**Background**

Toolrooms, die makers and repair shops grind plates, die blocks and machine parts flat to finished size. They want one operator to set a job and leave it running. We need a CNC surface grinding machine with a horizontal wheel spindle, for single pieces and small batches of steel and iron.

**Goals**

- Grind a face of 1000 × 500 mm in one setting, on work up to 300 mm high and 800 kg.
- Hold work by its underside, with nothing over the ground face. The bare table must also take fixtures for 18 mm T-slots, ISO 299.
- Pass work and wheel at any speed up to 20 m/min.
- Feed down in steps of 0.01 mm, without the operator, to a set size.
- Leave faces flat within 0.01 mm over 500 mm.
- Rough at 80 mm³/s, wet.
- Dress the wheel in place, and use it down to 300 mm diameter.

**Constraints**

- Wheels: 350 × 50 mm, bore 127 mm, at most 35 m/s.
- Coolant: the customer's unit gives 40 l/min at 0.5 bar through a 19 mm hose, and takes the return through a 50 mm hose.
- Supply: 400 V, three phases, from a 32 A socket.
- Space: 6.0 × 4.2 m of floor with every part at its furthest, and 2.7 m of height. Mass at most 6500 kg.
- Safety: at least half of the wheel's rim is enclosed, and nobody can reach the turning wheel while it grinds.
- Volume: 60 machines a year. It is a middle-priced machine: cost matters, but not ahead of accuracy.
- Our shop turns, mills, grinds, cuts gears, welds, folds sheet, paints and wires cabinets. Suppliers offer iron, steel and aluminium castings, forgings, extrusions, mouldings, rubber parts, heat treatment, plating and standard machine components.

## Design

**What the wheel and the work ask for**

A 350 mm wheel on a four-pole motor at 1450 rpm runs at π × 0.35 × 1450 / 60 = 26.6 m/s. A two-pole motor would double that and pass the wheel's 35 m/s. I take 7.5 kW, which leaves 94 J for each mm³ at the roughing rate. Full power puts 7500 / 26.6 = 280 N along the work, and I allow 800 N square to it. The machine is sized for 900 kg on the table, which is too little for 800 of work on a chuck of about 290.

The wheel must leave the work on all sides. I give the table 1200 mm of stroke, so the wheel's axis passes each end of a 1000 mm piece by 100. Crosswise, 560 mm takes the wheel's middle 280 to each side, so a 50 mm wheel clears a 500 mm face by 5.

**Which part moves crosswise**

A cross saddle under the table would carry the work in both directions. A table 830 wide would then sweep 1390 mm, and the splash guards would grow with it. Instead the table moves only lengthwise, and the column travels behind it. The cross ways then carry the same weight whatever the job.

Bed and rear base form a T on eight levelling screws. The bed is 2140 long. At the end of its stroke the table's middle is still 470 inside the bed's end.

The price is a long wheelhead. The wheel's middle stands 777 in front of the column's ways, so 800 N gives 620 N m. The saddle is 544 high to take it.

**Reversing the table every few seconds**

A ball screw could drive the table, but it would have to stop and reverse its own inertia at every pass, and the table needs no exact position. A hydraulic cylinder does the job with a valve and two adjustable dogs.

The cylinder is 63 bore with a 45 rod. On 40 l/min a plain circuit would extend at only 12.8 m/min. I therefore keep the rod side on the supply and switch only the piston side. The working areas become 1590 and 1527 mm², nearly equal, and 40 l/min gives about 25 m/min both ways. At 30 bar the force is at least 4.5 kN, against 3.2 kN needed with 900 kg on the table. A rotary throttle with fine slits sets the speed. Plungers 40 long cushion the ends of the stroke.

**Hundredths downward, with a heavy head**

Head and ways load the down screw with about 5.5 kN. Driven directly, a 5 mm lead needs 5500 × 0.005 / 2π = 4.4 N m, more than the 2.4 N m of a 0.75 kW servo. A 30:1 worm solves that, and turns a 0.01 mm step into 21.6° at the motor. The worm turns the ball nut, and the screw, pinned to the head, rises into a tube. The worm's lead angle is 5.7°, which may not lock, so the motor has a brake. A linear scale reads the head itself.

The cross feed is simpler: a 1.5 kW servo on a 40 × 5 screw gives about 8 kN.

**Ways that slide without sticking**

Table and column ride on one V and one flat way; the head has box ways with a taper gib. The bed's, base's and column's ways are cast iron, and bonded PTFE liners with oil grooves run on them, on the column together with an iron gib and keepers. A pump feeds all three axes. Rolling guides would move more easily, but give less damping under a grinding wheel.

**Spindle and wheel**

Four 7014 bearings sit in two pairs, 547 apart, in a cartridge that comes out forward as a unit. The wheel's middle overhangs the front pair by 110, so 800 N there loads that pair with 960 N. A jaw coupling joins the motor. The hub sits on a 1:5 taper, and three weights in its flange balance each wheel.

Behind the hub, coolant meets a close gap, a drained chamber and a lip seal.

The dresser stands on the head. A lever draws the diamond 56 mm across the 50 mm wheel, and a thimble feeds it 42 down, which follows the wheel to 270 diameter.

**Holding the work**

A permanent-magnet chuck holds through a power cut, but needs moving magnets over the whole area. I choose an electromagnet, because reversing its current also demagnetises the work. Its 48 coils of 125 turns carry 3.2 A, or 400 ampere-turns each. Brass strips part the poles of the ground top. A contact reports loss of chuck current to the control, which must stop the table. The chuck bolts into the table's 18 mm slots and comes off for fixtures.

**Water, grit and hands**

The table has a rim and long end trays that drain inward, and two scuppers drop the coolant into a channel behind the bed. Bellows cover the front of the cross ways. Two sliding doors with guard locks close the front. For dressing, a key switch lets the wheel run with the doors open while no axis can move.

**How the pieces are made at 60 a year**

- Bed, base, table, slide, column and head are grey iron GJL-300, cast by the full-mould process. The foam pattern needs no draft, and allows ribbed cells that a wooden pattern could form only with cores. A welded frame would need separate hard way strips. The castings are roughed, stress-relieved and then finished on a portal mill.
- Gear housing, motor lantern and arm bracket are sand castings.
- Spindle, worm and nut sleeve are 42CrMo4; most other turned parts are C45.
- Guards, trays and cabinet are laser-cut, folded sheet, because press tools would not pay.

Motors, ball screws, bearings, most seals and valves, scale, controls and drag chain are bought. The hydraulic power unit is also bought, and stands apart.

**Order of assembly**

Bed and base are joined on one dowel, levelled and bolted, and the second dowel's hole is reamed through both. Cylinder, cross screw and slide follow. The column is built complete with its head and lowered on. Then come guard, wheel and dresser, table and chuck, enclosure, cabinet and cables. The column is squared to the bed's ways with two jack screws before its second dowel is reamed. Last, the machine grinds its own chuck.

**Check against the brief**

- Face 1000 × 500: met, with 1200 and 560 of travel.
- Height 300: met; 340 fits between the chuck and a new wheel at the top of the travel.
- Work 800 kg: not shown yet. With the chuck the table carries about 1090, not 900; cylinder force, cushions and ways must be worked out for that before release.
- Holding by the underside: to be tested. T-slots: met, three of 18.
- Up to 20 m/min: top speed met by calculation, 25; steady slow speeds are to be tested.
- Steps of 0.01, flatness and 80 mm³/s: to be tested.
- Feed to a set size without the operator: not shown. The scale reads the head, not the wheel's edge, so the control must correct for wear. How long a job can run between dressings by hand is to be tested.
- Dressing and use to 300: met, to 270.
- Wheel fit and speed: met, a 126.9 seat for the 127 bore, and 26.6 m/s of the 35 allowed.
- Coolant flow: **missed**. At 40 l/min the five 5 mm jets run at 6.8 m/s, which is 0.23 bar, and entry and friction in their long bores about double that. Nothing is left for tap and hose, so less than 40 l/min will pass. Jets, pipe, tap, elbow and hose tails need wider bores, to be worked out over the whole line.
- Coolant hoses: **missed** in part. The 50 mm return fits, but two small drains in the rear base need hoses of their own. The supply port is G1/2 and still needs a tail for the 19 mm hose. The return must be led down below the drains and take them in there, ahead of its hose, and the tail must be added.
- Supply: met, about 24 A in work; all feeders at full current together would take 31.6 A, just under the socket's 32.
- Floor: met, about 5.2 × 3.8 m of the 6.0 × 4.2, with table, column and console at their furthest; the hydraulic unit has room left of the rear base. Height: met, 2416 mm of 2700.
- Mass: met. I estimated 5200 kg; the pieces add up to about 5800, without the separate hydraulic unit, for which 700 of the 6500 are left.
- Half of the rim enclosed: met, about 217° between the edges of the rim sheet, seen from the wheel's axis.
- No reach to the turning wheel: **missed**. Above 1400 mm the back is open for the column, the roof is open in the middle, and an arm can reach in. A fence left to the site is not enough: side guards and column shields, the right one with a passage for the coolant hose, must rise to a cover, locked like the doors, that closes the top above the dresser and folds as the column travels.
- Cost: not costed; the parts list must be priced before release, to show whether this is still a middle-priced machine.

Some other weak spots remain. The head's lowest position suits worn wheels and the bare table, so its end stop does not keep a new wheel off the chuck; the control must. It must take its limit from wheel diameter and chuck height, or a wheel fed into the chuck may burst. If the mains fail, the chuck lets go while the wheel still runs down. A battery must hold the chuck's current until the wheel stands; the run-down has to be timed to size it. Bed and base, and slide and column, are reamed as pairs and cannot be exchanged singly.

**Open top, failing chuck and starved jets**

None of these changes is in the model that follows, and all of them must be made before its release.

design.py (build123d, millimetres) builds the pieces and their assembly, and ends with product, the parts list, where each made piece names the folder of its shop programs. Its other words: bodies: what moves as one, the first standing still; joins: how the copies of a body hold; joints: a tree, each at 0 in the pose drawn; loops: pins that close a linkage; couples: gears, screws, belts and cables; followers: pushed along until they touch; cables: drawn only; order: each copy with the way it comes from, and how far; show: about six seconds of the product at work; along: threaded on before the wire is fixed; slings: cloth or cord fast to two bodies; carries: the load of its use; yearly: how many are made in a year; spec: the ratings, loads, sizes and flows of such a product; drives: what moves each axis; tools: tool points with their payload; unit: two parts of one bought reducer or screw; harnesses: wires and cables with their ends, holds and runs, cut to length; fills: oil, gas, sand, potting or vacuum in a vessel, not drawn; tolerances: datums, sizes and fits that matter, by piece. Part 1 of 14:

FILE: design.py
"""Horizontal-spindle surface grinder with a hydraulic table and a travelling column, chuck 500 x 1000."""
import math
from functools import cache
from typing import NamedTuple

from build123d import *


RIGHT, LEFT, BACK, FRONT, UP, DOWN = (1, 0, 0), (-1, 0, 0), (0, 1, 0), (0, -1, 0), (0, 0, 1), (0, 0, -1)
SIDES = (-1, 1)
CUT = Mode.SUBTRACT
LOW = (Align.CENTER, Align.CENTER, Align.MIN)
ORIGIN = (0, 0, 0)
HALF_TURN = Rot(0, 0, 180)
PITCH = {4: 0.7, 5: 0.8, 6: 1, 8: 1.25, 10: 1.5, 12: 1.75, 16: 2, 20: 2.5, 24: 3}
CLEARANCE = {4: 4.5, 5: 5.5, 6: 6.6, 8: 9, 10: 11, 12: 13.5, 16: 17.5, 20: 22, 24: 26}
SOCKET_HEAD = {4: (7, 3), 5: (8.5, 4), 6: (10, 5), 8: (13, 6), 10: (16, 8), 12: (18, 10), 16: (24, 14), 20: (30, 17)}  # diameter, key
BUTTON_HEAD = {4: (7.6, 2.2, 2.5), 5: (9.5, 2.75, 3), 6: (10.5, 3.3, 4), 8: (14, 4.4, 5)}  # diameter, height, key
HEXAGON = {12: (18, 7.5, 10.8), 20: (30, 12.5, 18), 24: (36, 15, 21.5)}  # across flats, bolt head, nut
CAP, BUTTON, BOLT, GRUB = "ISO4762", "ISO7380", "ISO4017", "ISO4026"
SCREW_KINDS = {CAP: "cap screw", BUTTON: "button head screw", BOLT: "bolt"}
TIGHT = 0.012  # a k5 seat under a bearing or a coupling
NIP = 0.6  # under the flange of each bearing cap, so that its spigot clamps the outer rings
KEYS = {19: (6, 6, 3.5, 2.8), 22: (6, 6, 3.5, 2.8), 38: (10, 8, 5, 3.3), 50: (10, 6, 3.5, 2.8)}  # width, height, depth in shaft and in hub
G_QUARTER, G_HALF, G_THREE_QUARTERS = 13.16, 20.96, 26.44  # ISO 228 pipe threads
PITCH |= {G_QUARTER: 1.337, G_HALF: 1.814, G_THREE_QUARTERS: 1.814}
STUD = {G_HALF: 14, G_THREE_QUARTERS: 16}  # the unions' thread length
PORT = {d: (d, stud + 3.5, PITCH[d], stud + 0.5) for d, stud in STUD.items()}  # ISO 1179
RING_DEPTH, RING_WIDTH = 2.5, 4  # groove for an O-ring of cord 3
GROMMET_HOLE = 14
CLINCH, WELD_NUT_HOLE = {4: (5.4, 7.9), 5: (6.4, 8.7)}, 10.5  # self-clinching nuts: the hole in the sheet, and the body; weld nuts M8, DIN 929
MOUNT_HEIGHT, MOUNT_FLOOR, TIE_X = 9, 2.4, 8  # tie mounts: the tie lies so far beyond the screw
GLAND_HOLE, GLAND_BORE, GLAND_LENGTH = 20.5, 7, 26  # cable glands M20 x 1.5
OIL_PORT, OIL_THREAD, OIL_FITTING, OIL_BOSS_D, OIL_BOSS, OIL_SPOT_D, OIL_SPOT = 6, 11, 16, 36, 12, 20, 2  # each way's oil feed is tapped M6 for a compression fitting
DRAFT, CAST_STOCK = 1, 4  # of the small sand castings
EDGE_BREAK = 0.3  # cut edges of metal sheet and castings are broken so much before bending, welding or coating; they are drawn square


class Screws(NamedTuple):
    """A pattern of like screws: heads seat on `seats`, shanks run along `way` through `grip` of the held piece, once in each of `frames`."""
    standard: str
    d: int
    length: float
    grip: float
    way: tuple
    seats: list
    frames: list = [Location()]
    role: str = ""

    @property
    def name(self):
        """Plain fasteners of one size are one piece of the parts list."""
        return self.role or f"M{self.d}x{self.length} {SCREW_KINDS[self.standard]}"


class Holes(NamedTuple):
    """Like holes from `mouths` along `way`; with a `pitch` they are tapped, right through or `thread` deep."""
    mouths: list
    way: tuple
    d: float
    depth: float
    pitch: float = 0
    thread: float = 0


def aim(at, way):
    return Plane(at, z_dir=way).location


def behind(screws, sheet):
    """The places of nuts behind the sheet that these screws go into."""
    return [frame * aim(Vector(seat) + Vector(screws.way) * (screws.grip + sheet), screws.way) for frame in screws.frames for seat in screws.seats]


def access(screws, tube, wall):
    """Holes in a tube's far wall, through which screws and key reach the near one."""
    mouths = [(frame * Pos(Vector(seat) - Vector(screws.way) * (tube - wall))).position for frame in screws.frames for seat in screws.seats]
    return Holes(mouths, screws.way, GROMMET_HOLE, wall)


def oil_port(mouths, way, depth):
    return Holes(mouths, way, OIL_PORT, depth, PITCH[OIL_PORT], OIL_THREAD)


def oil_feeds(points, top, ceiling):
    """Passages down from a way, and their spot faces and ports in bosses under the casting's ceiling."""
    seat, drilled = ceiling - OIL_BOSS + OIL_SPOT, 60
    return (Holes([(*p, top) for p in points], DOWN, OIL_PORT - PITCH[OIL_PORT], drilled), Holes([(*p, seat - OIL_SPOT) for p in points], UP, OIL_SPOT_D, OIL_SPOT),
            oil_port([(*p, seat) for p in points], UP, top - seat - drilled + 5))


def seen_from(place, holes):
    return holes._replace(mouths=[mouth - place.position for mouth in holes.mouths])


def polar(radius, degrees):
    return radius * math.cos(math.radians(degrees)), radius * math.sin(math.radians(degrees))


def circle_of(diameter, count, z, start=0):
    return [(*polar(diameter / 2, start + 360 * k / count), z) for k in range(count)]


def stop_flat(tip, screw_d, swing):
    """How far from a pin's axis its flat lies, if a screw that ends `tip` from the axis lets it swing so far."""
    return tip * math.cos(math.radians(swing / 2)) - (screw_d / 2 - 0.6) * math.sin(math.radians(swing / 2))


# ---- Axes: where they stand, and their travel
TABLE_X, TABLE_STROKE = -35, 1200
COLUMN_Y, CROSS_FRONT, CROSS_TRAVEL = 657, 427, 560  # the column's front face, now and fully forward; the wheel runs off both edges of the chuck
TABLE_TOP = 910
SPINDLE_Z, SPINDLE_LOW, SPINDLE_HIGH = 1316, TABLE_TOP + 200, TABLE_TOP + 600  # a wheel worn to 270 reaches the chuck 20 above the lowest, which is for work on the bare table
TABLE = Pos(TABLE_X, 0, 0)
COLUMN = Pos(0, COLUMN_Y, 0)
HEAD = Pos(0, COLUMN_Y, SPINDLE_Z)
LEAD = 5  # of both ball screws

# ---- Bed
BED_X, BED_Y, BED_UPPER_Y, BED_PAD_Y, BED_RIM_Y = 1070, 265, 273, 277, 342  # half sizes
BED_SOLE, BED_STEP, BED_DECK, BED_FLARE, BED_RIM = 10, 362, 775, 780, 860
BED_WALL, BED_RIB, BED_RIBS = 25, 20, (-690, -400, 0, 400, 690)
BED_ROOF, BED_DAM, BED_UPPER_WALL = BED_DECK - BED_WALL, 20, BED_UPPER_Y - BED_Y + BED_WALL
SUMP_Y, SUMP_FLOOR = 95, 730  # the cylinder lies in a sump of the deck
KEEL_Y, KEEL_Z, KEEL_SPOUT = 48, 745, 20  # the piston rod runs out in a keel of the right trough
WAY_Y, WAY_TOP, VEE_DEPTH, FLAT_WIDTH, LINER = 170, 825, 40, 100, 1.5  # V in front, flat behind
VEE_RIB, VEE_LINER_WIDTH, VEE_LINER_MID, WAY_GAP = 55, 45, 32.5, 7
WAY_RAMP, WAY_RAMP_ANGLE = 15, 4  # the ways' ends lead the table's wipers on
WAY_RAMPS = [Pos(s * (BED_X - WAY_RAMP), 0, WAY_TOP) * Rot(0, s * WAY_RAMP_ANGLE, 0) for s in SIDES]
HAND_HOLE = (170, 325, 470, 705)  # behind the front box, for a spanner on the cylinder's union and the oil pipes
FLANK_OIL, OIL_GROOVE, OIL_GROOVE_DEPTH, OIL_GROOVE_STEP, OIL_SLOT, OIL_SLOT_DEPTH = 23, 4, 0.7, 75, 8, 2
WIPER_LIP, WIPER_CLAMP, WIPER_BITE, WIPER_TOP = 3, 2, 0.3, 26
POCKET_X, POCKET_WIDTH, POCKET_DEPTH, POCKET_FLOOR, POCKET_ROOF = 890, 196, 110, 60, 190
FOOT_Y, PAD_D, PAD_SEAT, JACK_LENGTH = 225, 80, 6, 110
LIFT_X, LIFT_Z, LIFT_BORE, LIFT_COVER_D = 585, 212, 80, 140
NAME_PLATE = Pos(-800, -BED_UPPER_Y, 492)
NAME_PLATE_HEIGHT, NAME_PLATE_FIELD = 10, 8
BED_ENDS = [HALF_TURN, Location()]
LIFT_COVERS = [Pos(s * LIFT_X, -BED_Y, LIFT_Z) for s in SIDES]
END_COVERS = [end * Pos(BED_X, 0, 470) for end in BED_ENDS]
GUTTERS = [Pos(s * BED_X, -240, 722) * end for s, end in zip(SIDES, BED_ENDS)]
GUTTER_LENGTH, GUTTER_WIDTH, GUTTER_HEIGHT, GUTTER_FOOT = 470, 60, 28, 6
TROUGH_EAR, TROUGH_END, TRAY_SHEET = 850, 1672, 3
OIL_INLET, OIL_DRAIN, OIL_OUTLET, TABLE_OIL_X = (BED_X, -215, 470), (1000, 60, SUMP_FLOOR), (1000, BED_UPPER_Y, 385), 200
TABLE_OIL_HOLES, TABLE_OIL_SPOTS, TABLE_OIL_PORTS = oil_feeds([(TABLE_OIL_X, y) for y in (WAY_Y, FLANK_OIL - WAY_Y, -FLANK_OIL - WAY_Y)], WAY_TOP, BED_ROOF)
TABLE_OIL_WELL = Holes(TABLE_OIL_HOLES.mouths[:1], DOWN, 10, 25)
TABLE_OIL_SLOT = [(s * 350, WAY_Y, WAY_TOP) for s in SIDES]
GUTTER_DRAINS, GUTTER_DRAIN_D = [Pos(0, s * 20, 7) for s in SIDES], 8  # the rear one of each gutter leads into the bed
TROUGH_DRAINS = [aim((BED_X + GUTTER_LENGTH - 40, s * GUTTERS[0].position.Y, BED_FLARE + TRAY_SHEET), UP) for s in SIDES]  # the one over the gutter is open
TROUGH_CABLE_HOLES = [aim((x, y, BED_FLARE + TRAY_SHEET), UP) for x, y in ((BED_X + 25, 305), (TROUGH_END - 14, -270))]  # the chuck's cable comes in at the first, and hangs from the second
RETURN_BLOCK = Pos(OIL_OUTLET) * Pos(0, -BED_UPPER_WALL, 0)
METERING_BLOCK = Pos(820, BED_Y - BED_WALL, 560)
DUCT_X, DUCT_Z, DUCT_D = -120, 250, 140  # the pipes' way through bed and rear base
BED_CABLE_HOLES = {1: (748, 330, 50), -1: (40, 670, 40)}  # x, z and diameter in the rear wall and behind the front box
RIB_WINDOW = (300, 640)
METERING_SCREWS = Screws(CAP, 6, 45, BED_UPPER_WALL, FRONT, [(s * 62, BED_UPPER_WALL, 0) for s in SIDES], [METERING_BLOCK])
RETURN_SCREWS = Screws(CAP, 6, 45, BED_UPPER_WALL, FRONT, [(x, BED_UPPER_WALL, 0) for x in (-72, -36)], [RETURN_BLOCK])
LIFT_COVER_SCREWS = Screws(BUTTON, 6, 12, 2, BACK, [(0, -2, 60)], LIFT_COVERS)
END_COVER_SCREWS = Screws(BUTTON, 6, 12, 4, LEFT, [(4, y, z) for y in (-165, 165) for z in (-92, 92)], END_COVERS)
GUTTER_SCREWS = Screws(CAP, 8, 16, GUTTER_FOOT, LEFT, [(GUTTER_FOOT, y, -35) for y in (-16, 16)], GUTTERS)
TROUGH_SCREWS = [Screws(BUTTON, 6, 12, TRAY_SHEET, (0, -s, 0), [(x, s * (BED_RIM_Y + TRAY_SHEET), 825) for x in (870, 940, 1050)], BED_ENDS) for s in SIDES]

# ---- Table cylinder 63/45, worked in a regenerative circuit for equal speed both ways
RAM_Z, RAM_BORE, RAM_TUBE, RAM_ROD, PISTON_LENGTH = 782, 63, 75, 45, 50
RAM_CAP_X, RAM_HEAD_X, RAM_BLOCK, RAM_SEAT, RAM_SOCKET, GLAND_FLANGE = -970, 285, 80, RAM_Z - 40, 12, 15
RAM_ROD_LENGTH, GLAND_NOSE = 1320, 73  # the piston ends its stroke on the cap and on the gland's nose
GLAND_SEAT, SEAT_LEAD_IN = RAM_BORE + 2, 1.5  # the piston's seal passes the head's ports untouched, and meets the tube's lead-in
LONG_UNION = 80  # the pipe nuts lie well under the bed's deck
CUSHION, CUSHION_LEAD_IN = 40, 1.5  # over the last 40 of each stroke a ground plunger throttles the outflow, and slows the loaded table from 0.42 to under 0.1 m/s
CAP_PLAY, GLAND_PLAY, CUSHION_TIP_PLAY = 0.2, 0.16, 0.26  # on the diameter: at the root of each plunger, and at its tip
GLAND_ROOM, GLAND_ROOM_END, GLAND_WAIST, CUSHION_NUT, CUSHION_REGISTER = 51, -28, 57, CUSHION + 10, 16
GLAND_PORTS = [Holes([(*polar(GLAND_WAIST / 2, a), GLAND_ROOM_END - 6)], (*polar(-1, a), 0), 10, 6) for a in range(45, 360, 90)]
RAM_TOP, RAM_SIDE, RAM_FOOT, RAM_SOCKET_D, CAP_ROOM, CAP_ROOM_DEPTH = 42, 45, 85, RAM_TUBE + 0.04, 48, 64
ROD_STUD, ROD_THREAD, GLAND_SQUARE, GLAND_RING_Z, ROD_SEAL_Z, ROD_WIPER, PISTON_SEAL_Z, PISTON_RING_Z = 24, 32, 78, -14, -4, 5, -29, -10
ROD_WIPER_LIP, ROD_WIPER_LIP_D = 2, 50.5  # a lip keeps the rod's wiper in its groove, ISO 6195 A
ROD_WIPER_Z = GLAND_FLANGE - ROD_WIPER_LIP - ROD_WIPER
RAM_CAP = Pos(RAM_CAP_X + RAM_SOCKET, 0, RAM_Z) * HALF_TURN
RAM_HEAD = Pos(RAM_HEAD_X - RAM_SOCKET, 0, RAM_Z)
CAP_PORT = Holes([(48, 0, RAM_SEAT - RAM_Z)], UP, G_THREE_QUARTERS, 24, PITCH[G_THREE_QUARTERS])  # port G3/4: the piston side carries 78 l/min at full speed
HEAD_PORT = Holes([(28, 31, RAM_SEAT - RAM_Z)], UP, *PORT[G_HALF])._replace(depth=30)  # port G1/2, beside the middle, where the wall is as thick as the union's thread is long
RAM_PORTS = {"cap": RAM_CAP * aim(CAP_PORT.mouths[0], DOWN), "head": RAM_HEAD * aim(HEAD_PORT.mouths[0], DOWN)}
BLEED_HOLE = Holes([(44, 0, RAM_TOP)], DOWN, 10, 22, 1)
GLAND = RAM_HEAD * Pos(RAM_BLOCK, 0, 0) * Rot(0, 90, 0)
RAM_SCREWS = Screws(CAP, 12, 40, 20, DOWN, [(x, y, RAM_SEAT + 20 - RAM_Z) for x in (14, 66) for y in (-68, 68)], [RAM_CAP, RAM_HEAD])
GLAND_SCREWS = Screws(CAP, 8, 30, GLAND_FLANGE, DOWN, circle_of(86, 4, GLAND_FLANGE, 45), [GLAND])

# ---- Table, wings, dogs and chuck
TABLE_HALF, TABLE_SIDE, TABLE_Y, TABLE_RIM, TABLE_FLOOR = 1000, 880, 415, 940, 882
PAD_X, PAD_Y, SLOT_PITCH = 550, 250, 160  # three T-slots 18, ISO 299
SLOT_RUN_OUT, TABLE_BAY, BAY_TOP, TABLE_SPINE = 60, 240, 866, 38  # cross ribs run unbroken from way to way, and a spine under the middle slot
TABLE_SOLE = WAY_TOP + WAY_GAP
SCUPPER_X, SCUPPER_Y, SCUPPER_WALL, SCUPPER_LIP = (20, 215), (360, 390), 10, 856  # two scuppers stay over the channel, and pass 40 l/min from a pool 9 deep
BLEED_ACCESS = Holes([(740, 0, TABLE_FLOOR)], DOWN, G_HALF, TABLE_FLOOR - TABLE_SOLE, PITCH[G_HALF], STUD[G_HALF] + 2)  # run over the cylinder head, it lets a key into the bleed plug
TABLE_EYE_HOLES = Holes([(s * 740, t * WAY_Y, TABLE_FLOOR) for s in SIDES for t in SIDES], DOWN, 20, 40, PITCH[20], 34)  # for eye bolts
WING_LENGTH, WING_RISE = 1060, 0.6  # the wings drain toward the table
WINGS = [end * Pos(TABLE_SIDE, 0, TABLE_FLOOR) * Rot(0, -WING_RISE, 0) for end in BED_ENDS]
WING_SEAL, WING_SEAL_GAP, WING_SEAL_WIDTH = 4, 3, 16  # each wing squeezes a foam seal in a groove across its seat and on the rims' ends
WING_GLAND = (WING_LENGTH, 380, 22)
RAIL_Y, RAIL_BOTTOM, RAIL_TOP, DOG_Z, DOG_SLOT = -365, 762, 870, 803, 640
DOG_X = (-545, 465)
DOGS = [TABLE * Pos(x, RAIL_Y, DOG_Z) for x in DOG_X]
ROD_BRACKET, ROD_STUB, ROD_PAD, ROD_PAD_D, ROD_WASHER = 30, 26, 6, 44, 4  # the rod floats in its bracket between two pads; the nut is set with thread locker
ROD_SHOULDER, ROD_NUT_Z = RAM_ROD_LENGTH - ROD_PAD, RAM_ROD_LENGTH + ROD_BRACKET + ROD_PAD + ROD_WASHER
ROD_TAIL, ROD_TIP = 4 - PISTON_LENGTH - CUSHION_NUT, ROD_NUT_Z + ROD_STUB
ROD_TOMMY_HOLE = Holes([(0, RAM_ROD / 2, ROD_SHOULDER - 14)], FRONT, 8, RAM_ROD)  # holds the rod while its nuts are tightened
RAM_ROD_AT = TABLE * Pos(TABLE_HALF - RAM_ROD_LENGTH, 0, RAM_Z) * Rot(0, 90, 0)
CHUCK_X, CHUCK_Y, CHUCK_BODY, CHUCK_PLATE, CHUCK_LUG, COIL_FLOOR = 500, 250, 60, 25, 25, 18
CHUCK = TABLE * Pos(0, 0, TABLE_TOP)
POLE_PITCH, POLES, CORE_X, CORE_Y, CORE_ROW = 39, 24, 9, 87, 103
POLE_X = [POLE_PITCH * (k - (POLES - 1) / 2) for k in range(POLES)]
CORES = [(x, s * CORE_ROW) for x in POLE_X for s in SIDES]  # two rows, so that the coils' sides are short enough not to bow
COIL_GAP, COIL_BUILD, COIL_HEIGHT, CORE_CORNER, CHUCK_WALL, COIL_LINER, RESIN_COVER = 2, 8, 34, 8, 26, 1, 3
COIL_TOP = COIL_FLOOR + COIL_LINER + COIL_HEIGHT
STRIP_X = [POLE_PITCH * (k - POLES / 2) for k in range(POLES + 1)]  # each bar of the top has its own cores, so each brass strip parts north from south
STRIP_Y, STRIP_WIDTH, BRAZE_GAP = 220, 6, 0.1
CHUCK_CABLE_HOLE = Holes([(CHUCK_X, 212, 43)], LEFT, 16, CHUCK_WALL + 5, 1.5)
CHUCK_EYE_HOLES = Holes([(s * 520, t * SLOT_PITCH / 2, CHUCK_LUG) for s in SIDES for t in SIDES], DOWN, 12, CHUCK_LUG, PITCH[12])  # for eye bolts
WING_SCREWS = Screws(BUTTON, 8, 16, TRAY_SHEET, DOWN, [(x, y, TRAY_SHEET) for x in (25, 85) for y in (-398, -260, -125, 125, 260, 398)], [TABLE * w for w in WINGS])
RAIL_SCREWS = Screws(CAP, 6, 20, 6, BACK, [(207 * k, RAIL_Y - 6, RAIL_TOP - 11) for k in range(-4, 5)], [TABLE])
ROD_BRACKET_SCREWS = Screws(CAP, 12, 40, 17, LEFT, [(TABLE_HALF + 17, s * y, z) for s in SIDES for y, z in ((30, 848), (78, 862))], [TABLE])
CHUCK_SCREWS = Screws(CAP, 16, 50, CHUCK_LUG, DOWN, [(x, y, CHUCK_LUG) for x in (-520, 520) for y in (-SLOT_PITCH, SLOT_PITCH)], [CHUCK])
POLE_PLATE_SCREWS = Screws(CAP, 8, 60, CHUCK_BODY - 10, UP, [(x, y, 10) for x in (-472, -236, 0, 236, 472) for y in (-237, 237)], [CHUCK])
STOP_PLATE, STOP_HEIGHT, STOP_LIFT, STOP_STEP = 6, 45, 15, 118  # back and end stop, set flush with the top; their slots let them rise
BACK_STOP, END_STOP = (CHUCK * Plane((x, y, CHUCK_BODY + CHUCK_PLATE), along, out).location for x, y, along, out in ((0, CHUCK_Y, LEFT, BACK), (-CHUCK_X, 0, FRONT, LEFT)))
CHUCK_STOP_SCREWS = [Screws(CAP, 8, 16, STOP_PLATE, DOWN, [(k * STOP_STEP, -CHUCK_PLATE / 2, STOP_PLATE) for k in steps], [place])
                     for place, steps in ((BACK_STOP, (-3, -1, 1, 3)), (END_STOP, (-1, 1)))]

# ---- Front box with the table's throttle
BOX_X, BOX_FRONT, BOX_BOTTOM, BOX_TOP, BOX_WALL = 340, -450, 395, 748, 8
THROTTLE_X, THROTTLE_Z, THROTTLE_REST, THROTTLE_SWING = -175, 530, 212, 90
THROTTLE = Pos(THROTTLE_X, -BED_PAD_Y, THROTTLE_Z) * Rot(90, 0, 0)
VALVE_LENGTH, VALVE_PORT, VALVE_STOP, SPOOL_D, SPOOL_STEM, SPOOL_TIP = 120, 55, 105, 30, 16, 11
VALVE_HALF, VALVE_FOOT, VALVE_BORE, SPOOL_PLAY, SPOOL_TAIL, SPOOL_RINGS = 35, 64, 8, 0.03, 1, (9, 85)  # the rear ring goes on from behind, so that neither passes the ports
VALVE_RELIEF, VALVE_LAND = SPOOL_D + 4, VALVE_STOP - 7  # the bore is wider where the front ring passes the stop screw
SPOOL_END, SPOOL_NOTCH, STEM_FLAT, STEM_FLAT_LENGTH = -BOX_FRONT - BED_PAD_Y + 30, 10.2, 7, 22
SPOOL = THROTTLE * Rot(0, 0, -THROTTLE_SWING / 2)
SPOOL_PASSAGE = Holes([(*polar(SPOOL_D / 2, 90 + THROTTLE_SWING / 2), VALVE_PORT)], (*polar(-1, 90 + THROTTLE_SWING / 2), 0), VALVE_BORE, SPOOL_D)
METERING_SLITS = [(Rot(0, 0, 90 + THROTTLE_SWING / 2 + mouth + ahead) * Pos(floor, 0, VALVE_PORT), width)  # a fine and a coarse slit lead each mouth of the passage
                  for ahead, floor, width in ((20, 10.4, 1.5), (0, 10.8, 4)) for mouth in (0, 180)]
DIAL_TICKS, DIAL_TICK_RADII = [60 + 7.5 * k for k in range(9)], (66, 80)
THROTTLE_HUB = THROTTLE * Pos(0, 0, -BOX_FRONT - BED_PAD_Y + 2) * Rot(0, 0, THROTTLE_REST)
THROTTLE_ROD = THROTTLE_HUB * Pos(14, 0, 15) * Rot(0, 90, 0)
LEVER_LENGTH, LEVER_D, LEVER_THREAD, KNOB_STUD, KNOB_STUD_LENGTH, THROTTLE_HUB_D = 170, 12, 18, 10, 16, 60
DOG_TRACKS, SENSOR_GAP = (RAIL_Y + 7, RAIL_Y + 33), 1.5  # each dog passes over its own switch only
SENSORS = [Pos(s * 25, y, RAIL_BOTTOM - SENSOR_GAP) for s, y in zip(SIDES, DOG_TRACKS)]
MANIFOLD_X, MANIFOLD_Y, MANIFOLD_FACE, GALLERY_Y, PISTON_GALLERY, TANK_GALLERY = 60, 55, 78, -16.7, 22, 45
MANIFOLD = Pos(90, -BED_PAD_Y, THROTTLE_Z - GALLERY_Y) * Rot(90, 0, 0)
REVERSER = MANIFOLD * Pos(0, 0, MANIFOLD_FACE)
NG10_PORTS, NG10_PORT = {"P": (0, GALLERY_Y), "A": (10.3, -1.6), "B": (-10.3, -1.6), "T": (23.8, 9.5), "T1": (-23.8, 9.5)}, 11  # ISO 4401-05
MANIFOLD_PORTS = {"supply": aim((-MANIFOLD_X, GALLERY_Y, VALVE_PORT), LEFT), "rod": aim((MANIFOLD_X, GALLERY_Y, VALVE_PORT), RIGHT),
                  "piston": aim((*NG10_PORTS["A"], 0), DOWN), "tank": aim((NG10_PORTS["T"][0], MANIFOLD_Y, TANK_GALLERY), BACK)}
PIPE_HOLES = {"supply": (THROTTLE_X - 107, THROTTLE_Z), "rod": (235, THROTTLE_Z), "tank": (114, 690)}  # x, z in the bed's front wall
MANIFOLD_SCREWS = Screws(CAP, 8, 60, 46, DOWN, [(s * 49, t * 43, 46) for s in SIDES for t in SIDES], [MANIFOLD])
REVERSER_SCREWS = Screws(CAP, 6, 60, 51, DOWN, [(s * 27, t * 23, 51) for s in SIDES for t in SIDES], [REVERSER])
VALVE_SCREWS = Screws(CAP, 8, 30, 15, DOWN, [(x, y, 15) for x in (-22, 22) for y in (-54, 54)], [THROTTLE])
SPOOL_STOP_SCREW = Screws(GRUB, 10, 35, 0, FRONT, [(0, SPOOL_TIP + 35, VALVE_STOP)], [THROTTLE], role="Stop screw")
THROTTLE_HUB_SCREW = Screws(GRUB, 8, 20, 0, FRONT, [(0, STEM_FLAT + 20, SPOOL_END - 13)], [SPOOL], role="Throttle hub screw")
BOX_SCREWS = Screws(CAP, 8, 25, BOX_WALL, UP, [(s * 260, -293, BOX_BOTTOM) for s in SIDES])

# ---- Rear base and cross feed
BASE_X, BASE_END, BASE_DECK, BASE_FLANGE, BASE_WALL = 450, 1714, 650, 35, 20
CROSS_WAY_X, CROSS_WAY_TOP, CROSS_WAY_START = 330, 700, 322
WELL_X, WELL_START, WELL_FLOOR = 235, 400, 430
CROSS_Z, CROSS_THREAD, CROSS_JOURNAL, CROSS_DRIVE_END = 500, 680, 90, 38
CROSS = Pos(0, BASE_END - 34, CROSS_Z) * Rot(90, 0, 0)  # the screw's shoulder; z runs forward
CROSS_MOTOR = -201
CROSS_NUT = COLUMN * Pos(0, 662, CROSS_Z) * Rot(90, 0, 0)
TAIL = CROSS * Pos(0, 0, CROSS_THREAD)
SLIDE_X, SLIDE_FRONT, SLIDE_TOP, COLUMN_BACK = 426, 5, 800, 720
SLIDE_SOLE = CROSS_WAY_TOP + WAY_GAP
SLIDE_NOSE, SLIDE_NOSE_TOP, SLIDE_LINER = -100, 746, 715  # the slide reaches forward inside the bellows, so that its liners lie under the weight of column and head
BELLOWS_START = BED_PAD_Y + BASE_FLANGE
BELLOWS = Pos(0, BELLOWS_START, BASE_DECK + 2)
BELLOWS_X, BELLOWS_HEIGHT, BELLOWS_FOLD, BELLOWS_FOLDS, BELLOWS_WALL, BELLOWS_RIM = 407, 118, 17, 22, 2.5, 16
WAY_COVER_X, WAY_COVER_HEM, WAY_COVER_FRONT = SLIDE_X + 6, BASE_DECK + 10, 590
WAY_COVER_END = BASE_END - CROSS_FRONT + 30  # its end plate stays 30 clear of the base, for fingers
BELLOWS_FLANGES = [BELLOWS, COLUMN * Pos(0, SLIDE_FRONT, BELLOWS.position.Z) * HALF_TURN]
BASE_FEET = [(s * (BASE_X - 40), y) for s in SIDES for y in (780, 1540)]
FEET = [(s * POCKET_X, t * FOOT_Y) for s in SIDES for t in SIDES] + BASE_FEET
CHANNEL_X, CHANNEL_BACK, CHANNEL_FLOOR, CHANNEL_TOP = 835, 420, 785, 850
BULKHEAD, BULKHEAD_PLATE = Pos(DUCT_X, BASE_END, DUCT_Z), 35
STOP_RING, REAR_STOP_D, FRONT_STOP_D = 12, 60, 80  # the rear buffer meets the nut between its screws, the front one the bracket round its bore
SIDE_HOLE_Y, REAR_HOLE_Y, SIDE_HOLE_Z, CROSS_OIL_Y = 430, 1460, 290, 965
BASE_FLANGE_X, BASE_BROW, BASE_KERB, WELL_END = BASE_X + 70, 755, 8, BASE_END - 32
SUPPORT_PILOT, LANTERN_PILOT, LANTERN_PAD_D, LANTERN_PAD, LANTERN_SEAT, LANTERN_FLANGE = 75, 140, 230, 5, -39, 15
LANTERN_D, LANTERN_WAIST, LANTERN_ROOM, LANTERN_END_D, LANTERN_END, SERVO_PILOT = 215, 150, 124, 168, 22, 110
NUT_SEAT, NUT_BRACKET, TAIL_SEAT, TAIL_BLOCK = 63, 70, 62, 30
CROSS_OIL_HOLES, CROSS_OIL_SPOTS, CROSS_OIL_PORTS = oil_feeds([(x, CROSS_OIL_Y) for x in (-FLANK_OIL - CROSS_WAY_X, FLANK_OIL - CROSS_WAY_X, CROSS_WAY_X)],
                                                              CROSS_WAY_TOP, BASE_DECK - BASE_WALL)
BASE_HAND_HOLE = (CROSS_OIL_Y - 70, CROSS_OIL_Y + 70, 500, 610)  # behind each side guard, for a spanner on the oil fittings
CROSS_OIL_SLOT = [(CROSS_WAY_X, CROSS_OIL_Y + s * 55, CROSS_WAY_TOP) for s in SIDES]
WELL_DRAIN = Holes([(DUCT_X, WELL_START + 160, WELL_FLOOR)], DOWN, 8, BASE_WALL)
DAM_X, DAM_WALL, DAM_TOP = CROSS_WAY_X + FLAT_WIDTH / 2, 12, BASE_DECK + 20  # with the ways and the brow, two dams keep coolant out of the well and the way oil
DECK_DRAIN_X, DECK_DRAIN_Y, DECK_DRAIN_Z = 415, 360, 612  # outside it the deck drains to the coolant unit, G1/2
DECK_DRAINS = Holes([(s * DECK_DRAIN_X, DECK_DRAIN_Y, BASE_DECK) for s in SIDES], DOWN, 22, BASE_DECK - DECK_DRAIN_Z + 12)
DECK_PORTS = [Holes([(s * BASE_X, DECK_DRAIN_Y, DECK_DRAIN_Z)], (-s, 0, 0), *PORT[G_HALF])._replace(depth=BASE_X - DECK_DRAIN_X) for s in SIDES]
COLUMN_TEE_HOLE, NUT_PIPE_HOLE = Holes([(-90, 566, SLIDE_TOP)], DOWN, 8, 16, PITCH[8], 13), Holes([(-130, 520, SLIDE_TOP)], DOWN, 12, 32)
CROSS_NUT_PORT = Holes([(-46.5, 0, -7)], RIGHT, 6, 27, PITCH[6], 10)  # the oil port in the nut's flange
BASE_DOWEL, BASE_DOWEL_DEPTH = 16, 24
# The base swings about its left dowel until its ways are level, and is bolted; the right dowel's holes are then reamed together, and the flange's is eased to a slip fit
BASE_DOWELS = [(s * (BASE_X + 38), BED_PAD_Y, 460) for s in SIDES]
LIMITS = [Pos(70, CROSS_NUT.position.Y - COLUMN_Y + y, WELL_FLOOR) for y in (CROSS_FRONT - NUT_BRACKET, CROSS_FRONT + CROSS_TRAVEL)]  # they see the nut bracket at its ends
LIMIT_Z, LIMIT_CABLE_Z = 50, 560
BASE_CABLE_Y, BASE_CABLE_Z, BASE_CABLE_HOLE = 505, 130, 40  # the cables of the enclosure's left side cross the base, clear of the lifting bars
SPIGOT, SPIGOT_D, SPIGOT_WALL, SPIGOT_LENGTH = Pos(60 - CHANNEL_X, (BED_RIM_Y + CHANNEL_BACK) / 2, CHANNEL_FLOOR), 50, 2, 60
BULKHEAD_SCREWS = Screws(CAP, 8, 30, 15, FRONT, [(s * 75, 15, t * 75) for s in SIDES for t in SIDES], [BULKHEAD])
BASE_SCREWS = Screws(BOLT, 20, 65, BASE_FLANGE, FRONT, [(s * (BASE_X + 38), BELLOWS_START, z) for s in SIDES for z in (100, 340, 580)])
CHANNEL_SCREWS = Screws(BUTTON, 6, 12, 2, FRONT, [(x, BED_RIM_Y + 2, 840) for x in (-750, -250, 250, 750)])
SUPPORT_SCREWS = Screws(CAP, 10, 45, 30, UP, circle_of(95, 4, -64, 45), [CROSS])
LANTERN_SCREWS = Screws(CAP, 10, 30, LANTERN_FLANGE, UP, circle_of(190, 4, LANTERN_SEAT - LANTERN_FLANGE, 45), [CROSS])
CROSS_MOTOR_SCREWS = Screws(CAP, 8, 25, 12, UP, circle_of(145, 4, CROSS_MOTOR - 12, 45), [CROSS])
CROSS_NUT_SCREWS = Screws(CAP, 8, 30, 14, UP, [(*polar(39, a), -14) for a in (15, 45, 135, 165, 195, 225, 315, 345)], [CROSS_NUT])
NUT_BRACKET_SCREWS = Screws(CAP, 12, 100, 78, FRONT, [(x, SLIDE_SOLE + 78 - CROSS_Z, z) for x in (-55, 55) for z in (15, 55)], [CROSS_NUT])
TAIL_SCREWS = Screws(CAP, 10, 30, 15, FRONT, [(s * 60, WELL_FLOOR + 15 - CROSS_Z, 15) for s in SIDES], [TAIL])
BELLOWS_SCREWS = Screws(BUTTON, 5, 10, 2, FRONT, [(s * (BELLOWS_X + BELLOWS_RIM / 2), 2, z) for s in SIDES for z in (68, 90)], BELLOWS_FLANGES)
WAY_COVER_SCREWS = Screws(BUTTON, 6, 12, 2, DOWN, [(s * 385, y, SLIDE_TOP + 2) for s in SIDES for y in (620, 700)], [COLUMN])
LIMIT_SCREWS = Screws(BUTTON, 5, 16, TRAY_SHEET, DOWN, [(30, s * 10, TRAY_SHEET) for s in SIDES], LIMITS)

# ---- Wipers at both ends of the table and of the column slide; y is up from the way's top, z outward
VEE_WIPERS, FLAT_WIPERS = ([TABLE * Plane((s * TABLE_HALF, side * WAY_Y, WAY_TOP), (0, s, 0), (s, 0, 0)).location for s in SIDES]
                           + [COLUMN * Plane((side * CROSS_WAY_X, y, CROSS_WAY_TOP), (-s, 0, 0), (0, s, 0)).location for s, y in zip(SIDES, (SLIDE_NOSE, COLUMN_BACK))]
                           for side in SIDES)
WAY_WIPER_SCREWS = Screws(BUTTON, 5, 16, WIPER_LIP + WIPER_CLAMP, DOWN, [(s * 25, 18, WIPER_LIP + WIPER_CLAMP) for s in SIDES], VEE_WIPERS + FLAT_WIPERS)

# ---- Column; y counts from its front face
COLUMN_X, COLUMN_TOP, COLUMN_WALL, COLUMN_FACE, COLUMN_FOOT, COLUMN_FOOT_X = 270, 2040, 28, 150, 40, 345
HOOD_TOP, HOOD_BACK, BACK_LEAN = 2230, 558, 21
THROAT_X, GUIDE_X, GUIDE_FRONT, GUIDE_BACK = 155, 225, 70, 110  # box ways
SHEET = 2
# From the top down each cover laps in front of the next, and the lowest drips onto the bellows: upper, middle, apron, sliding and lower cover
COVER_X, COVER_Y, WINDOW_X, FIXED_COVER_X, BRIGHT_SHEET, COVER_SEAM, COVER_LAP = 215, 16, 208, 264, 1.5, 1842, 20
FIXED_COVER = 1630  # the middle cover is fixed, and ends above the head's highest place
UPPER_COVER_Y = 1 + SHEET
MIDDLE_COVER_Y = UPPER_COVER_Y + BRIGHT_SHEET
LOWER_COVER_TOP, DRIP_Z, DRIP_LENGTH, DRIP_FALL, APRON_WIPER = 997, 777, 30, 10, 3
SCALE_BOTTOM, SCALE_TOP, READER_Y, READER_LENGTH = 1130, 1690, 58, 70
READER_Z = (SCALE_BOTTOM + SCALE_TOP - SPINDLE_LOW - SPINDLE_HIGH - READER_LENGTH) / 2  # in the scale's middle at half travel
SCALE_PAD_X, SCALE_PAD_Y, CARRIER = -COLUMN_X - 4, (200, 260), 10  # the scale's carrier stands on a milled pad and reaches over the trim
SCALE_SEAT = SCALE_PAD_X - CARRIER
COLUMN_ROOF, GUIDE_NECK, KEEPER_PLAY = COLUMN_TOP - 35, 198, 0.04
SHIELD_TOP, SHIELD_GAP = 1400, 6  # the shields run between the side guards
GUIDE_FLUTE = [(THROAT_X, GUIDE_FRONT + 18), (THROAT_X + 16, GUIDE_FRONT + 26, 10), (THROAT_X + 12, GUIDE_BACK + 8, 20), (THROAT_X, COLUMN_FACE - 10)]  # evens the ways' section
HEAD_STOP_AT, HEAD_STOP_LENGTH, HEAD_STOP_STUD, BUFFER = (100, 45), 100, 18, 20  # the saddle ends its travel 1 short of each buffer
HEAD_STOP_HOLES = [Holes([(*HEAD_STOP_AT, z)], way, 12, 26, PITCH[12], 22) for z, way in ((SLIDE_TOP, DOWN), (COLUMN_ROOF, UP))]
HEAD_STOPS = [COLUMN * aim(holes.mouths[0], -Vector(holes.way)) for holes in HEAD_STOP_HOLES]
BUFFER_HOLE, TOMMY_HOLE = Holes([(0, 0, HEAD_STOP_LENGTH)], DOWN, 8, 26, PITCH[8], 23), Holes([(-15, 0, 30)], RIGHT, 8, 30)
COLUMN_EYE_HOLES = Holes([(s * 200, 400, COLUMN_TOP) for s in SIDES], DOWN, 20, COLUMN_TOP - COLUMN_ROOF, PITCH[20])  # for eye bolts
SCALE_CABLE_HOLE = Holes([(-COLUMN_X, 430, 1415)], RIGHT, 20, COLUMN_WALL, 1.5)  # for a gland M20 x 1.5
SCALE_GLAND = COLUMN * aim(SCALE_CABLE_HOLE.mouths[0], LEFT)
COLUMN_RIBS, RIB_EDGE, REAR_WINDOW = (1070, 1300, 1530, 1760), 180, (960, 1740)
CABLE_LUGS, LUG_TIP, LUG_Y = [(1, COLUMN_RIBS[1]), (-1, COLUMN_RIBS[1]), (-1, COLUMN_RIBS[2])], 116, (630, 655)  # side and height; behind the motor the ribs carry the cables
ROOF_HOLE = Pos(-120, 420, COLUMN_TOP)  # for the down motor's cables and an oil pipe
HOSE_PORT = Holes([(40, 0, 15)], DOWN, G_HALF, 30, PITCH[G_HALF])  # the coolant unit's hose comes from below, G1/2


def column_back(z):
    return HOOD_BACK + (HOOD_TOP - z) * math.tan(math.radians(BACK_LEAN))


HOOD_SKIRT = Pos(0, column_back(COLUMN_TOP - 22), COLUMN_TOP - 22) * Rot(BACK_LEAN, 0, 0)
COLUMN_SCREWS = Screws(CAP, 20, 70, COLUMN_FOOT, DOWN, [(s * 310, y, SLIDE_TOP + COLUMN_FOOT) for s in SIDES for y in (230, 380, 530, 680)], [COLUMN])
# Two jack screws swing the column about its rear dowel until the spindle is square to the table's travel; the front dowel's holes are then reamed together
COLUMN_DOWELS, JACK_LUG_X, JACK_LUG = [(310, 605, SLIDE_TOP), (-310, 305, SLIDE_TOP)], (COLUMN_FOOT_X + 7, COLUMN_FOOT_X + 27), 50
COLUMN_DOWEL_HOLES, SLIDE_DOWEL_HOLES = Holes(COLUMN_DOWELS, UP, BASE_DOWEL + 0.01, COLUMN_FOOT), Holes(COLUMN_DOWELS, DOWN, BASE_DOWEL - 0.02, BASE_DOWEL_DEPTH + 6)
COLUMN_JACKS = [Screws(BOLT, 12, 35, 8, (-s, 0, 0), [(s * (COLUMN_FOOT_X + 35), 260, SLIDE_TOP + COLUMN_FOOT / 2)], [COLUMN]) for s in SIDES]
SIDE_COVER_SCREWS = [Screws(BUTTON, 6, 12, SHEET, (-s, 0, 0), [(s * (COLUMN_X + SHEET), 170, z) for z in (900, 1330, 1760)], [COLUMN]) for s in SIDES]
TRIM_TOP_SCREWS = Screws(CAP, 6, 20, SHEET + BRIGHT_SHEET, BACK, [(s * 248, 1, 1996) for s in SIDES], [COLUMN])
LOWER_COVER_SCREWS = Screws(BUTTON, 5, 10, BRIGHT_SHEET, BACK, [(s * x, COVER_Y - BRIGHT_SHEET, z) for s in SIDES for x, z in ((228, 786), (252, 792))], [COLUMN])
REAR_COVER_SCREWS = Screws(BUTTON, 6, 12, SHEET, FRONT, [(s * 195, COLUMN_BACK + SHEET, z) for s in SIDES for z in (990, 1350, 1750)], [COLUMN])
SHIELD_SCREWS = Screws(CAP, 8, 16, SHEET, DOWN, [(s * x, 45, SLIDE_TOP + SHEET) for s in SIDES for x in (305, 395)], [COLUMN])
HOOD_SCREWS = Screws(BUTTON, 6, 12, SHEET, FRONT, [(x, SHEET, 0) for x in (-200, 0, 200)], [COLUMN * HOOD_SKIRT])
HOSE_BRACKET = COLUMN * Pos(COLUMN_X, 480, 1250)
HOSE_BRACKET_SCREWS = Screws(CAP, 6, 20, 8, LEFT, [(8, s * 32, 0) for s in SIDES], [HOSE_BRACKET])
SCALE_FOOT, READER_BUSH = 10, (SCALE_SEAT - 13, READER_Y, READER_Z - 12)  # the reader's cable hangs from a bush
SCALE_SCREWS = Screws(BUTTON, 5, 16, SCALE_FOOT, RIGHT, [(SCALE_SEAT - SCALE_FOOT, 26, z) for z in (SCALE_BOTTOM + 10, SCALE_TOP - 10)], [COLUMN])
SCALE_THREADS = Holes([(SCALE_SEAT, y, z) for _, y, z in SCALE_SCREWS.seats], RIGHT, SCALE_SCREWS.d, CARRIER, PITCH[SCALE_SCREWS.d])
CARRIER_SCREWS = Screws(CAP, 8, 25, CARRIER, RIGHT, [(SCALE_SEAT, sum(SCALE_PAD_Y) / 2, z) for z in range(SCALE_BOTTOM + 20, SCALE_TOP, 260)], [COLUMN])

# ---- Down feed: a servo and worm turn the ball nut, and the screw rises with the head into the tube
DOWN_Y = 92
GEAR = COLUMN * Pos(0, DOWN_Y, COLUMN_TOP)
MODULE, WHEEL_TEETH, WORM_PITCH_D, WORM_Z, WHEEL_FACE, BACKLASH = 4, 30, 40, 62, 28, 0.3
LEAD_ANGLE = math.asin(MODULE / WORM_PITCH_D)
WORM_LEAD = math.pi * MODULE / math.cos(LEAD_ANGLE)
WHEEL_PITCH_D = WHEEL_TEETH * WORM_LEAD / math.pi
WORM_X = (WHEEL_PITCH_D + WORM_PITCH_D) / 2
WORM_IN_GEAR = Pos(WORM_X, 0, WORM_Z) * Rot(90, 0, 0)  # z runs forward
WORM = GEAR * WORM_IN_GEAR
GEAR_FLOOR, GEAR_TOP, GEAR_LID, GEAR_SPIGOT = 20, 110, 12, 110
WORM_SHOULDER, WORM_FACE, DOWN_MOTOR = 50, 70, -163
DOWN_NUT_Z, WHEEL_HUB_TOP, WHEEL_HUB_D, WHEEL_EYE = -110, 85, 66, 50.02
DOWN_THREAD, SCREW_FOOT = 700, 55
TUBE_D, TUBE_TOP = 60, 2416
GEAR_Y, GEAR_LEFT, GEAR_RIGHT, GEAR_FOOT, GEAR_SPIGOT_LENGTH, WHEEL_ROOM = 76, -82, 127, (-125, 165), 33, 136
NUT_BEARING_D, NUT_BEARING_PAIR, SLEEVE_SEAL_D, WORM_BEARING_D, WORM_BEARING, WORM_SEAL_D, WORM_CAP_ROOM, DOWN_PILOT = 90, 40, 82, 52, 15, 40, 80, 70
SLEEVE_D, SLEEVE_BORE, SLEEVE_TOP, SLEEVE_KEY = 50, 35, WHEEL_HUB_TOP + 18, (50, WORM_Z - 4, 40)
WORM_SEAT, WORM_STUB, WORM_NECK, WORM_HALF, WORM_END = 25 + TIGHT, 19 + TIGHT, 30, 32, DOWN_MOTOR + 53
WORM_ROOT_D, WORM_TIP_D, PRESSURE_ANGLE, WORM_SEAL, WORM_KEY = WORM_PITCH_D - 2.4 * MODULE, WORM_PITCH_D + 2 * MODULE, 20, -WORM_FACE - 5, (19, WORM_END + 15, 25)
GREASE_HOLE = Holes([(58, 0, GEAR_TOP + GEAR_LID)], DOWN, 6, GEAR_LID, PITCH[6])  # over the mesh; filled at assembly, topped up yearly with the hood off
LID_BORE, SLEEVE_FUNNEL = 38, 44
LID_OIL_HOLE = Holes([(0, GEAR_Y, GEAR_TOP + GEAR_LID / 2)], FRONT, 6, GEAR_Y - LID_BORE / 2 + 1, PITCH[6], 10)  # way oil drips into the sleeve's funnel and runs down into the ball nut
WORM_BOSS, WORM_BOSS_FILLET = 42, 3
KEY_HOLE = Holes([(WORM_X, -WORM_KEY[1], WORM_Z + WORM_BOSS)], DOWN, 12, 12)  # a key reaches the set screw of the worm's coupling hub through here
GEAR_SCREWS = Screws(CAP, 12, 40, GEAR_FLOOR, DOWN, [(x, y, GEAR_FLOOR) for x in (-105, 145) for y in (-50, 50)], [GEAR])
THRUST_RING_SCREWS = Screws(CAP, 6, 20, 10, DOWN, circle_of(104, 4, GEAR_FLOOR + 10, 45), [GEAR])
GEAR_LID_SCREWS = Screws(CAP, 6, 20, GEAR_LID, DOWN, [(x, y, GEAR_TOP + GEAR_LID) for x in (-68, 108) for y in (-58, 58)], [GEAR])
DOWN_NUT_SCREWS = Screws(CAP, 8, 25, 12, UP, [(*polar(32.5, a), DOWN_NUT_Z - 12) for a in (0, 45, 135, 180, 225, 315)], [GEAR])
WORM_CAP_SCREWS = Screws(CAP, 6, 20, 6, DOWN, circle_of(66, 4, WORM_FACE + 6, 45), [WORM])
DOWN_MOTOR_SCREWS = Screws(CAP, 6, 20, 8, UP, circle_of(90, 4, DOWN_MOTOR - 8, 45), [WORM])

# ---- Wheelhead; z counts from the spindle's axis
SADDLE_X, SADDLE_FRONT, SADDLE_BOTTOM, SADDLE_TOP, KEEPER = 264, 22, -170, 374, 25
NECK_X, NECK_BOTTOM, NECK_TOP, NECK_FRONT, NOSE_Y, NOSE_D, MOTOR_Y = 115, -110, 115, -545, -615, 170, 190
GIB_THIN, GIB_TAPER, GIB_TAKE_UP, GIB_LUG = 8, 0.01, 10, 10
GIB_TOP, SADDLE_MID, GUIDE_SIDE = SADDLE_TOP + GIB_TAKE_UP + GIB_LUG, (SADDLE_BOTTOM + SADDLE_TOP) / 2, (GUIDE_FRONT + GUIDE_BACK) / 2
HEAD_LINER_WIDTH, SIDE_LINER_WIDTH, GUIDE_MID = GUIDE_X - THROAT_X - 4, GUIDE_BACK - GUIDE_FRONT - 4, (GUIDE_X + THROAT_X) / 2
HEAD_EYE_HOLE = Holes([(0, -80, NECK_TOP)], DOWN, 20, 38, PITCH[20], 32)  # for an eye bolt
OIL_TEE_HOLE = Holes([(-60, 40, SADDLE_TOP)], DOWN, 8, 16, PITCH[8], 13)
HEAD_WIPERS = [HEAD * Plane((s * GUIDE_MID, GUIDE_FRONT, z), (-t, 0, 0), (0, 0, t)).location for t, z in zip(SIDES, (SADDLE_BOTTOM, SADDLE_TOP)) for s in SIDES]
HEAD_WIPER_SCREWS = WAY_WIPER_SCREWS._replace(frames=HEAD_WIPERS)
APRON_Y, APRON_SHEET, APRON_BOTTOM, APRON_TOP = 8, 3, DRIP_Z + 3 - SPINDLE_LOW, FIXED_COVER + COVER_LAP - SPINDLE_LOW
# The sliding cover hangs on two lugs behind the apron; as the head sinks it stands on the lower cover's drip edge
APRON_LUG, APRON_PAD_X, APRON_PAD_Y, LEAF_PLAY, LEAF_LIFT = (124, 150), 195, 17, 0.25, 200
LEAF_Y = APRON_Y + APRON_SHEET + LEAF_PLAY
APRON_PAD = [(APRON_LUG[0], APRON_Y + APRON_SHEET), (APRON_LUG[1], APRON_Y + APRON_SHEET), (APRON_LUG[1], LEAF_Y + BRIGHT_SHEET + LEAF_PLAY), (APRON_PAD_X, LEAF_Y + BRIGHT_SHEET + LEAF_PLAY)]
KEEPER_SUNK, QUILL_SUNK, FRONT_CAP_SUNK = 14, 9, 10  # depths of counterbores
SPINDLE_IN_HEAD = Pos(0, NOSE_Y, 0) * Rot(90, 0, 0)  # z runs forward from the head's nose, y is up
SPINDLE = HEAD * SPINDLE_IN_HEAD
QUILL_D, QUILL_FLANGE, QUILL_END, SHAFT_END, SPINDLE_MOTOR = 130, 22, -605, -701, NOSE_Y - MOTOR_Y
FRONT_SEAT, REAR_SEAT, BEARING_WIDTH, SPACER = -48, -535, 20, 20  # two pairs of 7014
STACK = 2 * BEARING_WIDTH + SPACER
SPINDLE_BEARING_D, SPINDLE_SEAT, SPINDLE_STUB, SPINDLE_KEY, MOTOR_PILOT, MOTOR_RECESS = 110, 70 + TIGHT, 38 + TIGHT, (38, SHAFT_END + 23, 40), 230, 4.5
QUILL_SEAT, QUILL_BORE, QUILL_WAIST = QUILL_D - 0.02, 100, (-480, -115)
TAPER_D, TAPER_START, TAPER_LENGTH, TAPER = 65, 46, 80, 1 / 5
# The hub laps over the front cap's snout as a flinger; behind that lie a gap, a drained chamber and a lip seal
NOSE_SEAL, NOSE_SEAL_Z, CAP_FACE, SNOUT_D, SNOUT_END, FLINGER_GAP = (TAPER_D, 85, 8), 32, 46, 84, 52, 1
CAP_D, CAP_CHAMBER = 136, (76, NOSE_SEAL_Z + NOSE_SEAL[2], CAP_FACE - 1)
CAP_DRAIN = Holes([(0, -CAP_D / 2, sum(CAP_CHAMBER[1:]) / 2)], BACK, 4, (CAP_D - CAP_CHAMBER[0]) / 2 + 1)
WHEEL_D, WHEEL_WIDTH, WHEEL_BORE, WHEEL_BACK, FLANGE_D, HUB_FRONT = 350, 50, 127, 67, 180, 130
WHEEL_FRONT, WHEEL_MID = WHEEL_BACK + WHEEL_WIDTH, WHEEL_BACK + WHEEL_WIDTH / 2
BLOTTER, FLANGE_RECESS, RECESS_D = 0.5, 1, WHEEL_BORE - 0.1 + 24  # both flanges bear on their rims only, through blotters, ISO 666
HUB_FACE, FLANGE_FACE = WHEEL_BACK - BLOTTER, WHEEL_FRONT + BLOTTER
FLANGE_FRONT, FLANGE_SUNK = WHEEL_FRONT + 31, 15  # 19.5 of web stay under the balance groove
WEIGHT_R, WEIGHT_DEPTH, WEIGHT_ARC, DOVETAIL, DOVETAIL_ANGLE = 76, 10, 22, 18, 76  # three weights of 34 g correct 7300 g mm
DOVETAIL_LEAN = WEIGHT_DEPTH / math.tan(math.radians(DOVETAIL_ANGLE))
PULLER_HOLES = Holes(circle_of(72, 2, HUB_FRONT, 90), DOWN, 8, 16, PITCH[8], 12)  # a puller draws the hub off its taper
WEIGHT_GATE, WEIGHT_GATE_ANGLE = DOVETAIL + 2, 60  # two opposite gates keep the flange in balance
WEIGHT_GATES = [[(Rot(0, 0, WEIGHT_GATE_ANGLE + turn) * Pos(WEIGHT_R - 0.5, s * 13, FLANGE_FRONT)).position for s in SIDES] for turn in (0, 180)]
WEIGHTS = [SPINDLE * Rot(0, 0, 90 + 120 * k) * Pos(WEIGHT_R, 0, FLANGE_FRONT - WEIGHT_DEPTH) for k in range(3)]
KEEPER_SCREWS = Screws(CAP, 10, 90, GUIDE_BACK - 36, BACK, [(s * 250, 36, z) for s in SIDES for z in (-140, -25, 90, 205, 320)], [HEAD])
GIB_SCREW = Screws(CAP, 8, 30, GIB_LUG, DOWN, [(251, GUIDE_SIDE - 9, GIB_TOP)], [HEAD])
GIB_JACK_SCREW = Screws(GRUB, 8, 25, 0, DOWN, [(251, GUIDE_SIDE + 9, SADDLE_TOP + 25)], [HEAD], role="M8x25 set screw")
GIB_SCREW_HOLE = Holes([(*GIB_SCREW.seats[0][:2], SADDLE_TOP)], DOWN, 8, 29, PITCH[8], 26)
GIB_JACK_HOLE = Holes([(*GIB_JACK_SCREW.seats[0][:2], GIB_TOP)], DOWN, 8, GIB_LUG, PITCH[8])
SCREW_FOOT_SCREWS = Screws(CAP, 12, 40, 20, DOWN, [(s * 45, DOWN_Y, NECK_TOP + 20) for s in SIDES], [HEAD])
APRON_SCREWS = Screws(BUTTON, 6, 12, APRON_SHEET, BACK, [(s * sum(APRON_LUG) / 2, APRON_Y, z) for s in SIDES for z in (-90, 90)], [HEAD])
READER_SCREWS = Screws(CAP, 4, 50, 43, RIGHT, [(-SADDLE_X - 43, READER_Y, READER_Z + z) for z in (12, READER_LENGTH - 12)], [HEAD])
QUILL_SCREWS = Screws(CAP, 8, 30, 13, DOWN, circle_of(151, 6, 13, 30), [SPINDLE])
FRONT_CAP_SCREWS = Screws(CAP, 5, 30, 14, DOWN, circle_of(121, 6, QUILL_FLANGE + 14), [SPINDLE])
REAR_CAP_SCREWS = Screws(CAP, 5, 30, 20, UP, circle_of(120, 4, QUILL_END - 20), [SPINDLE])
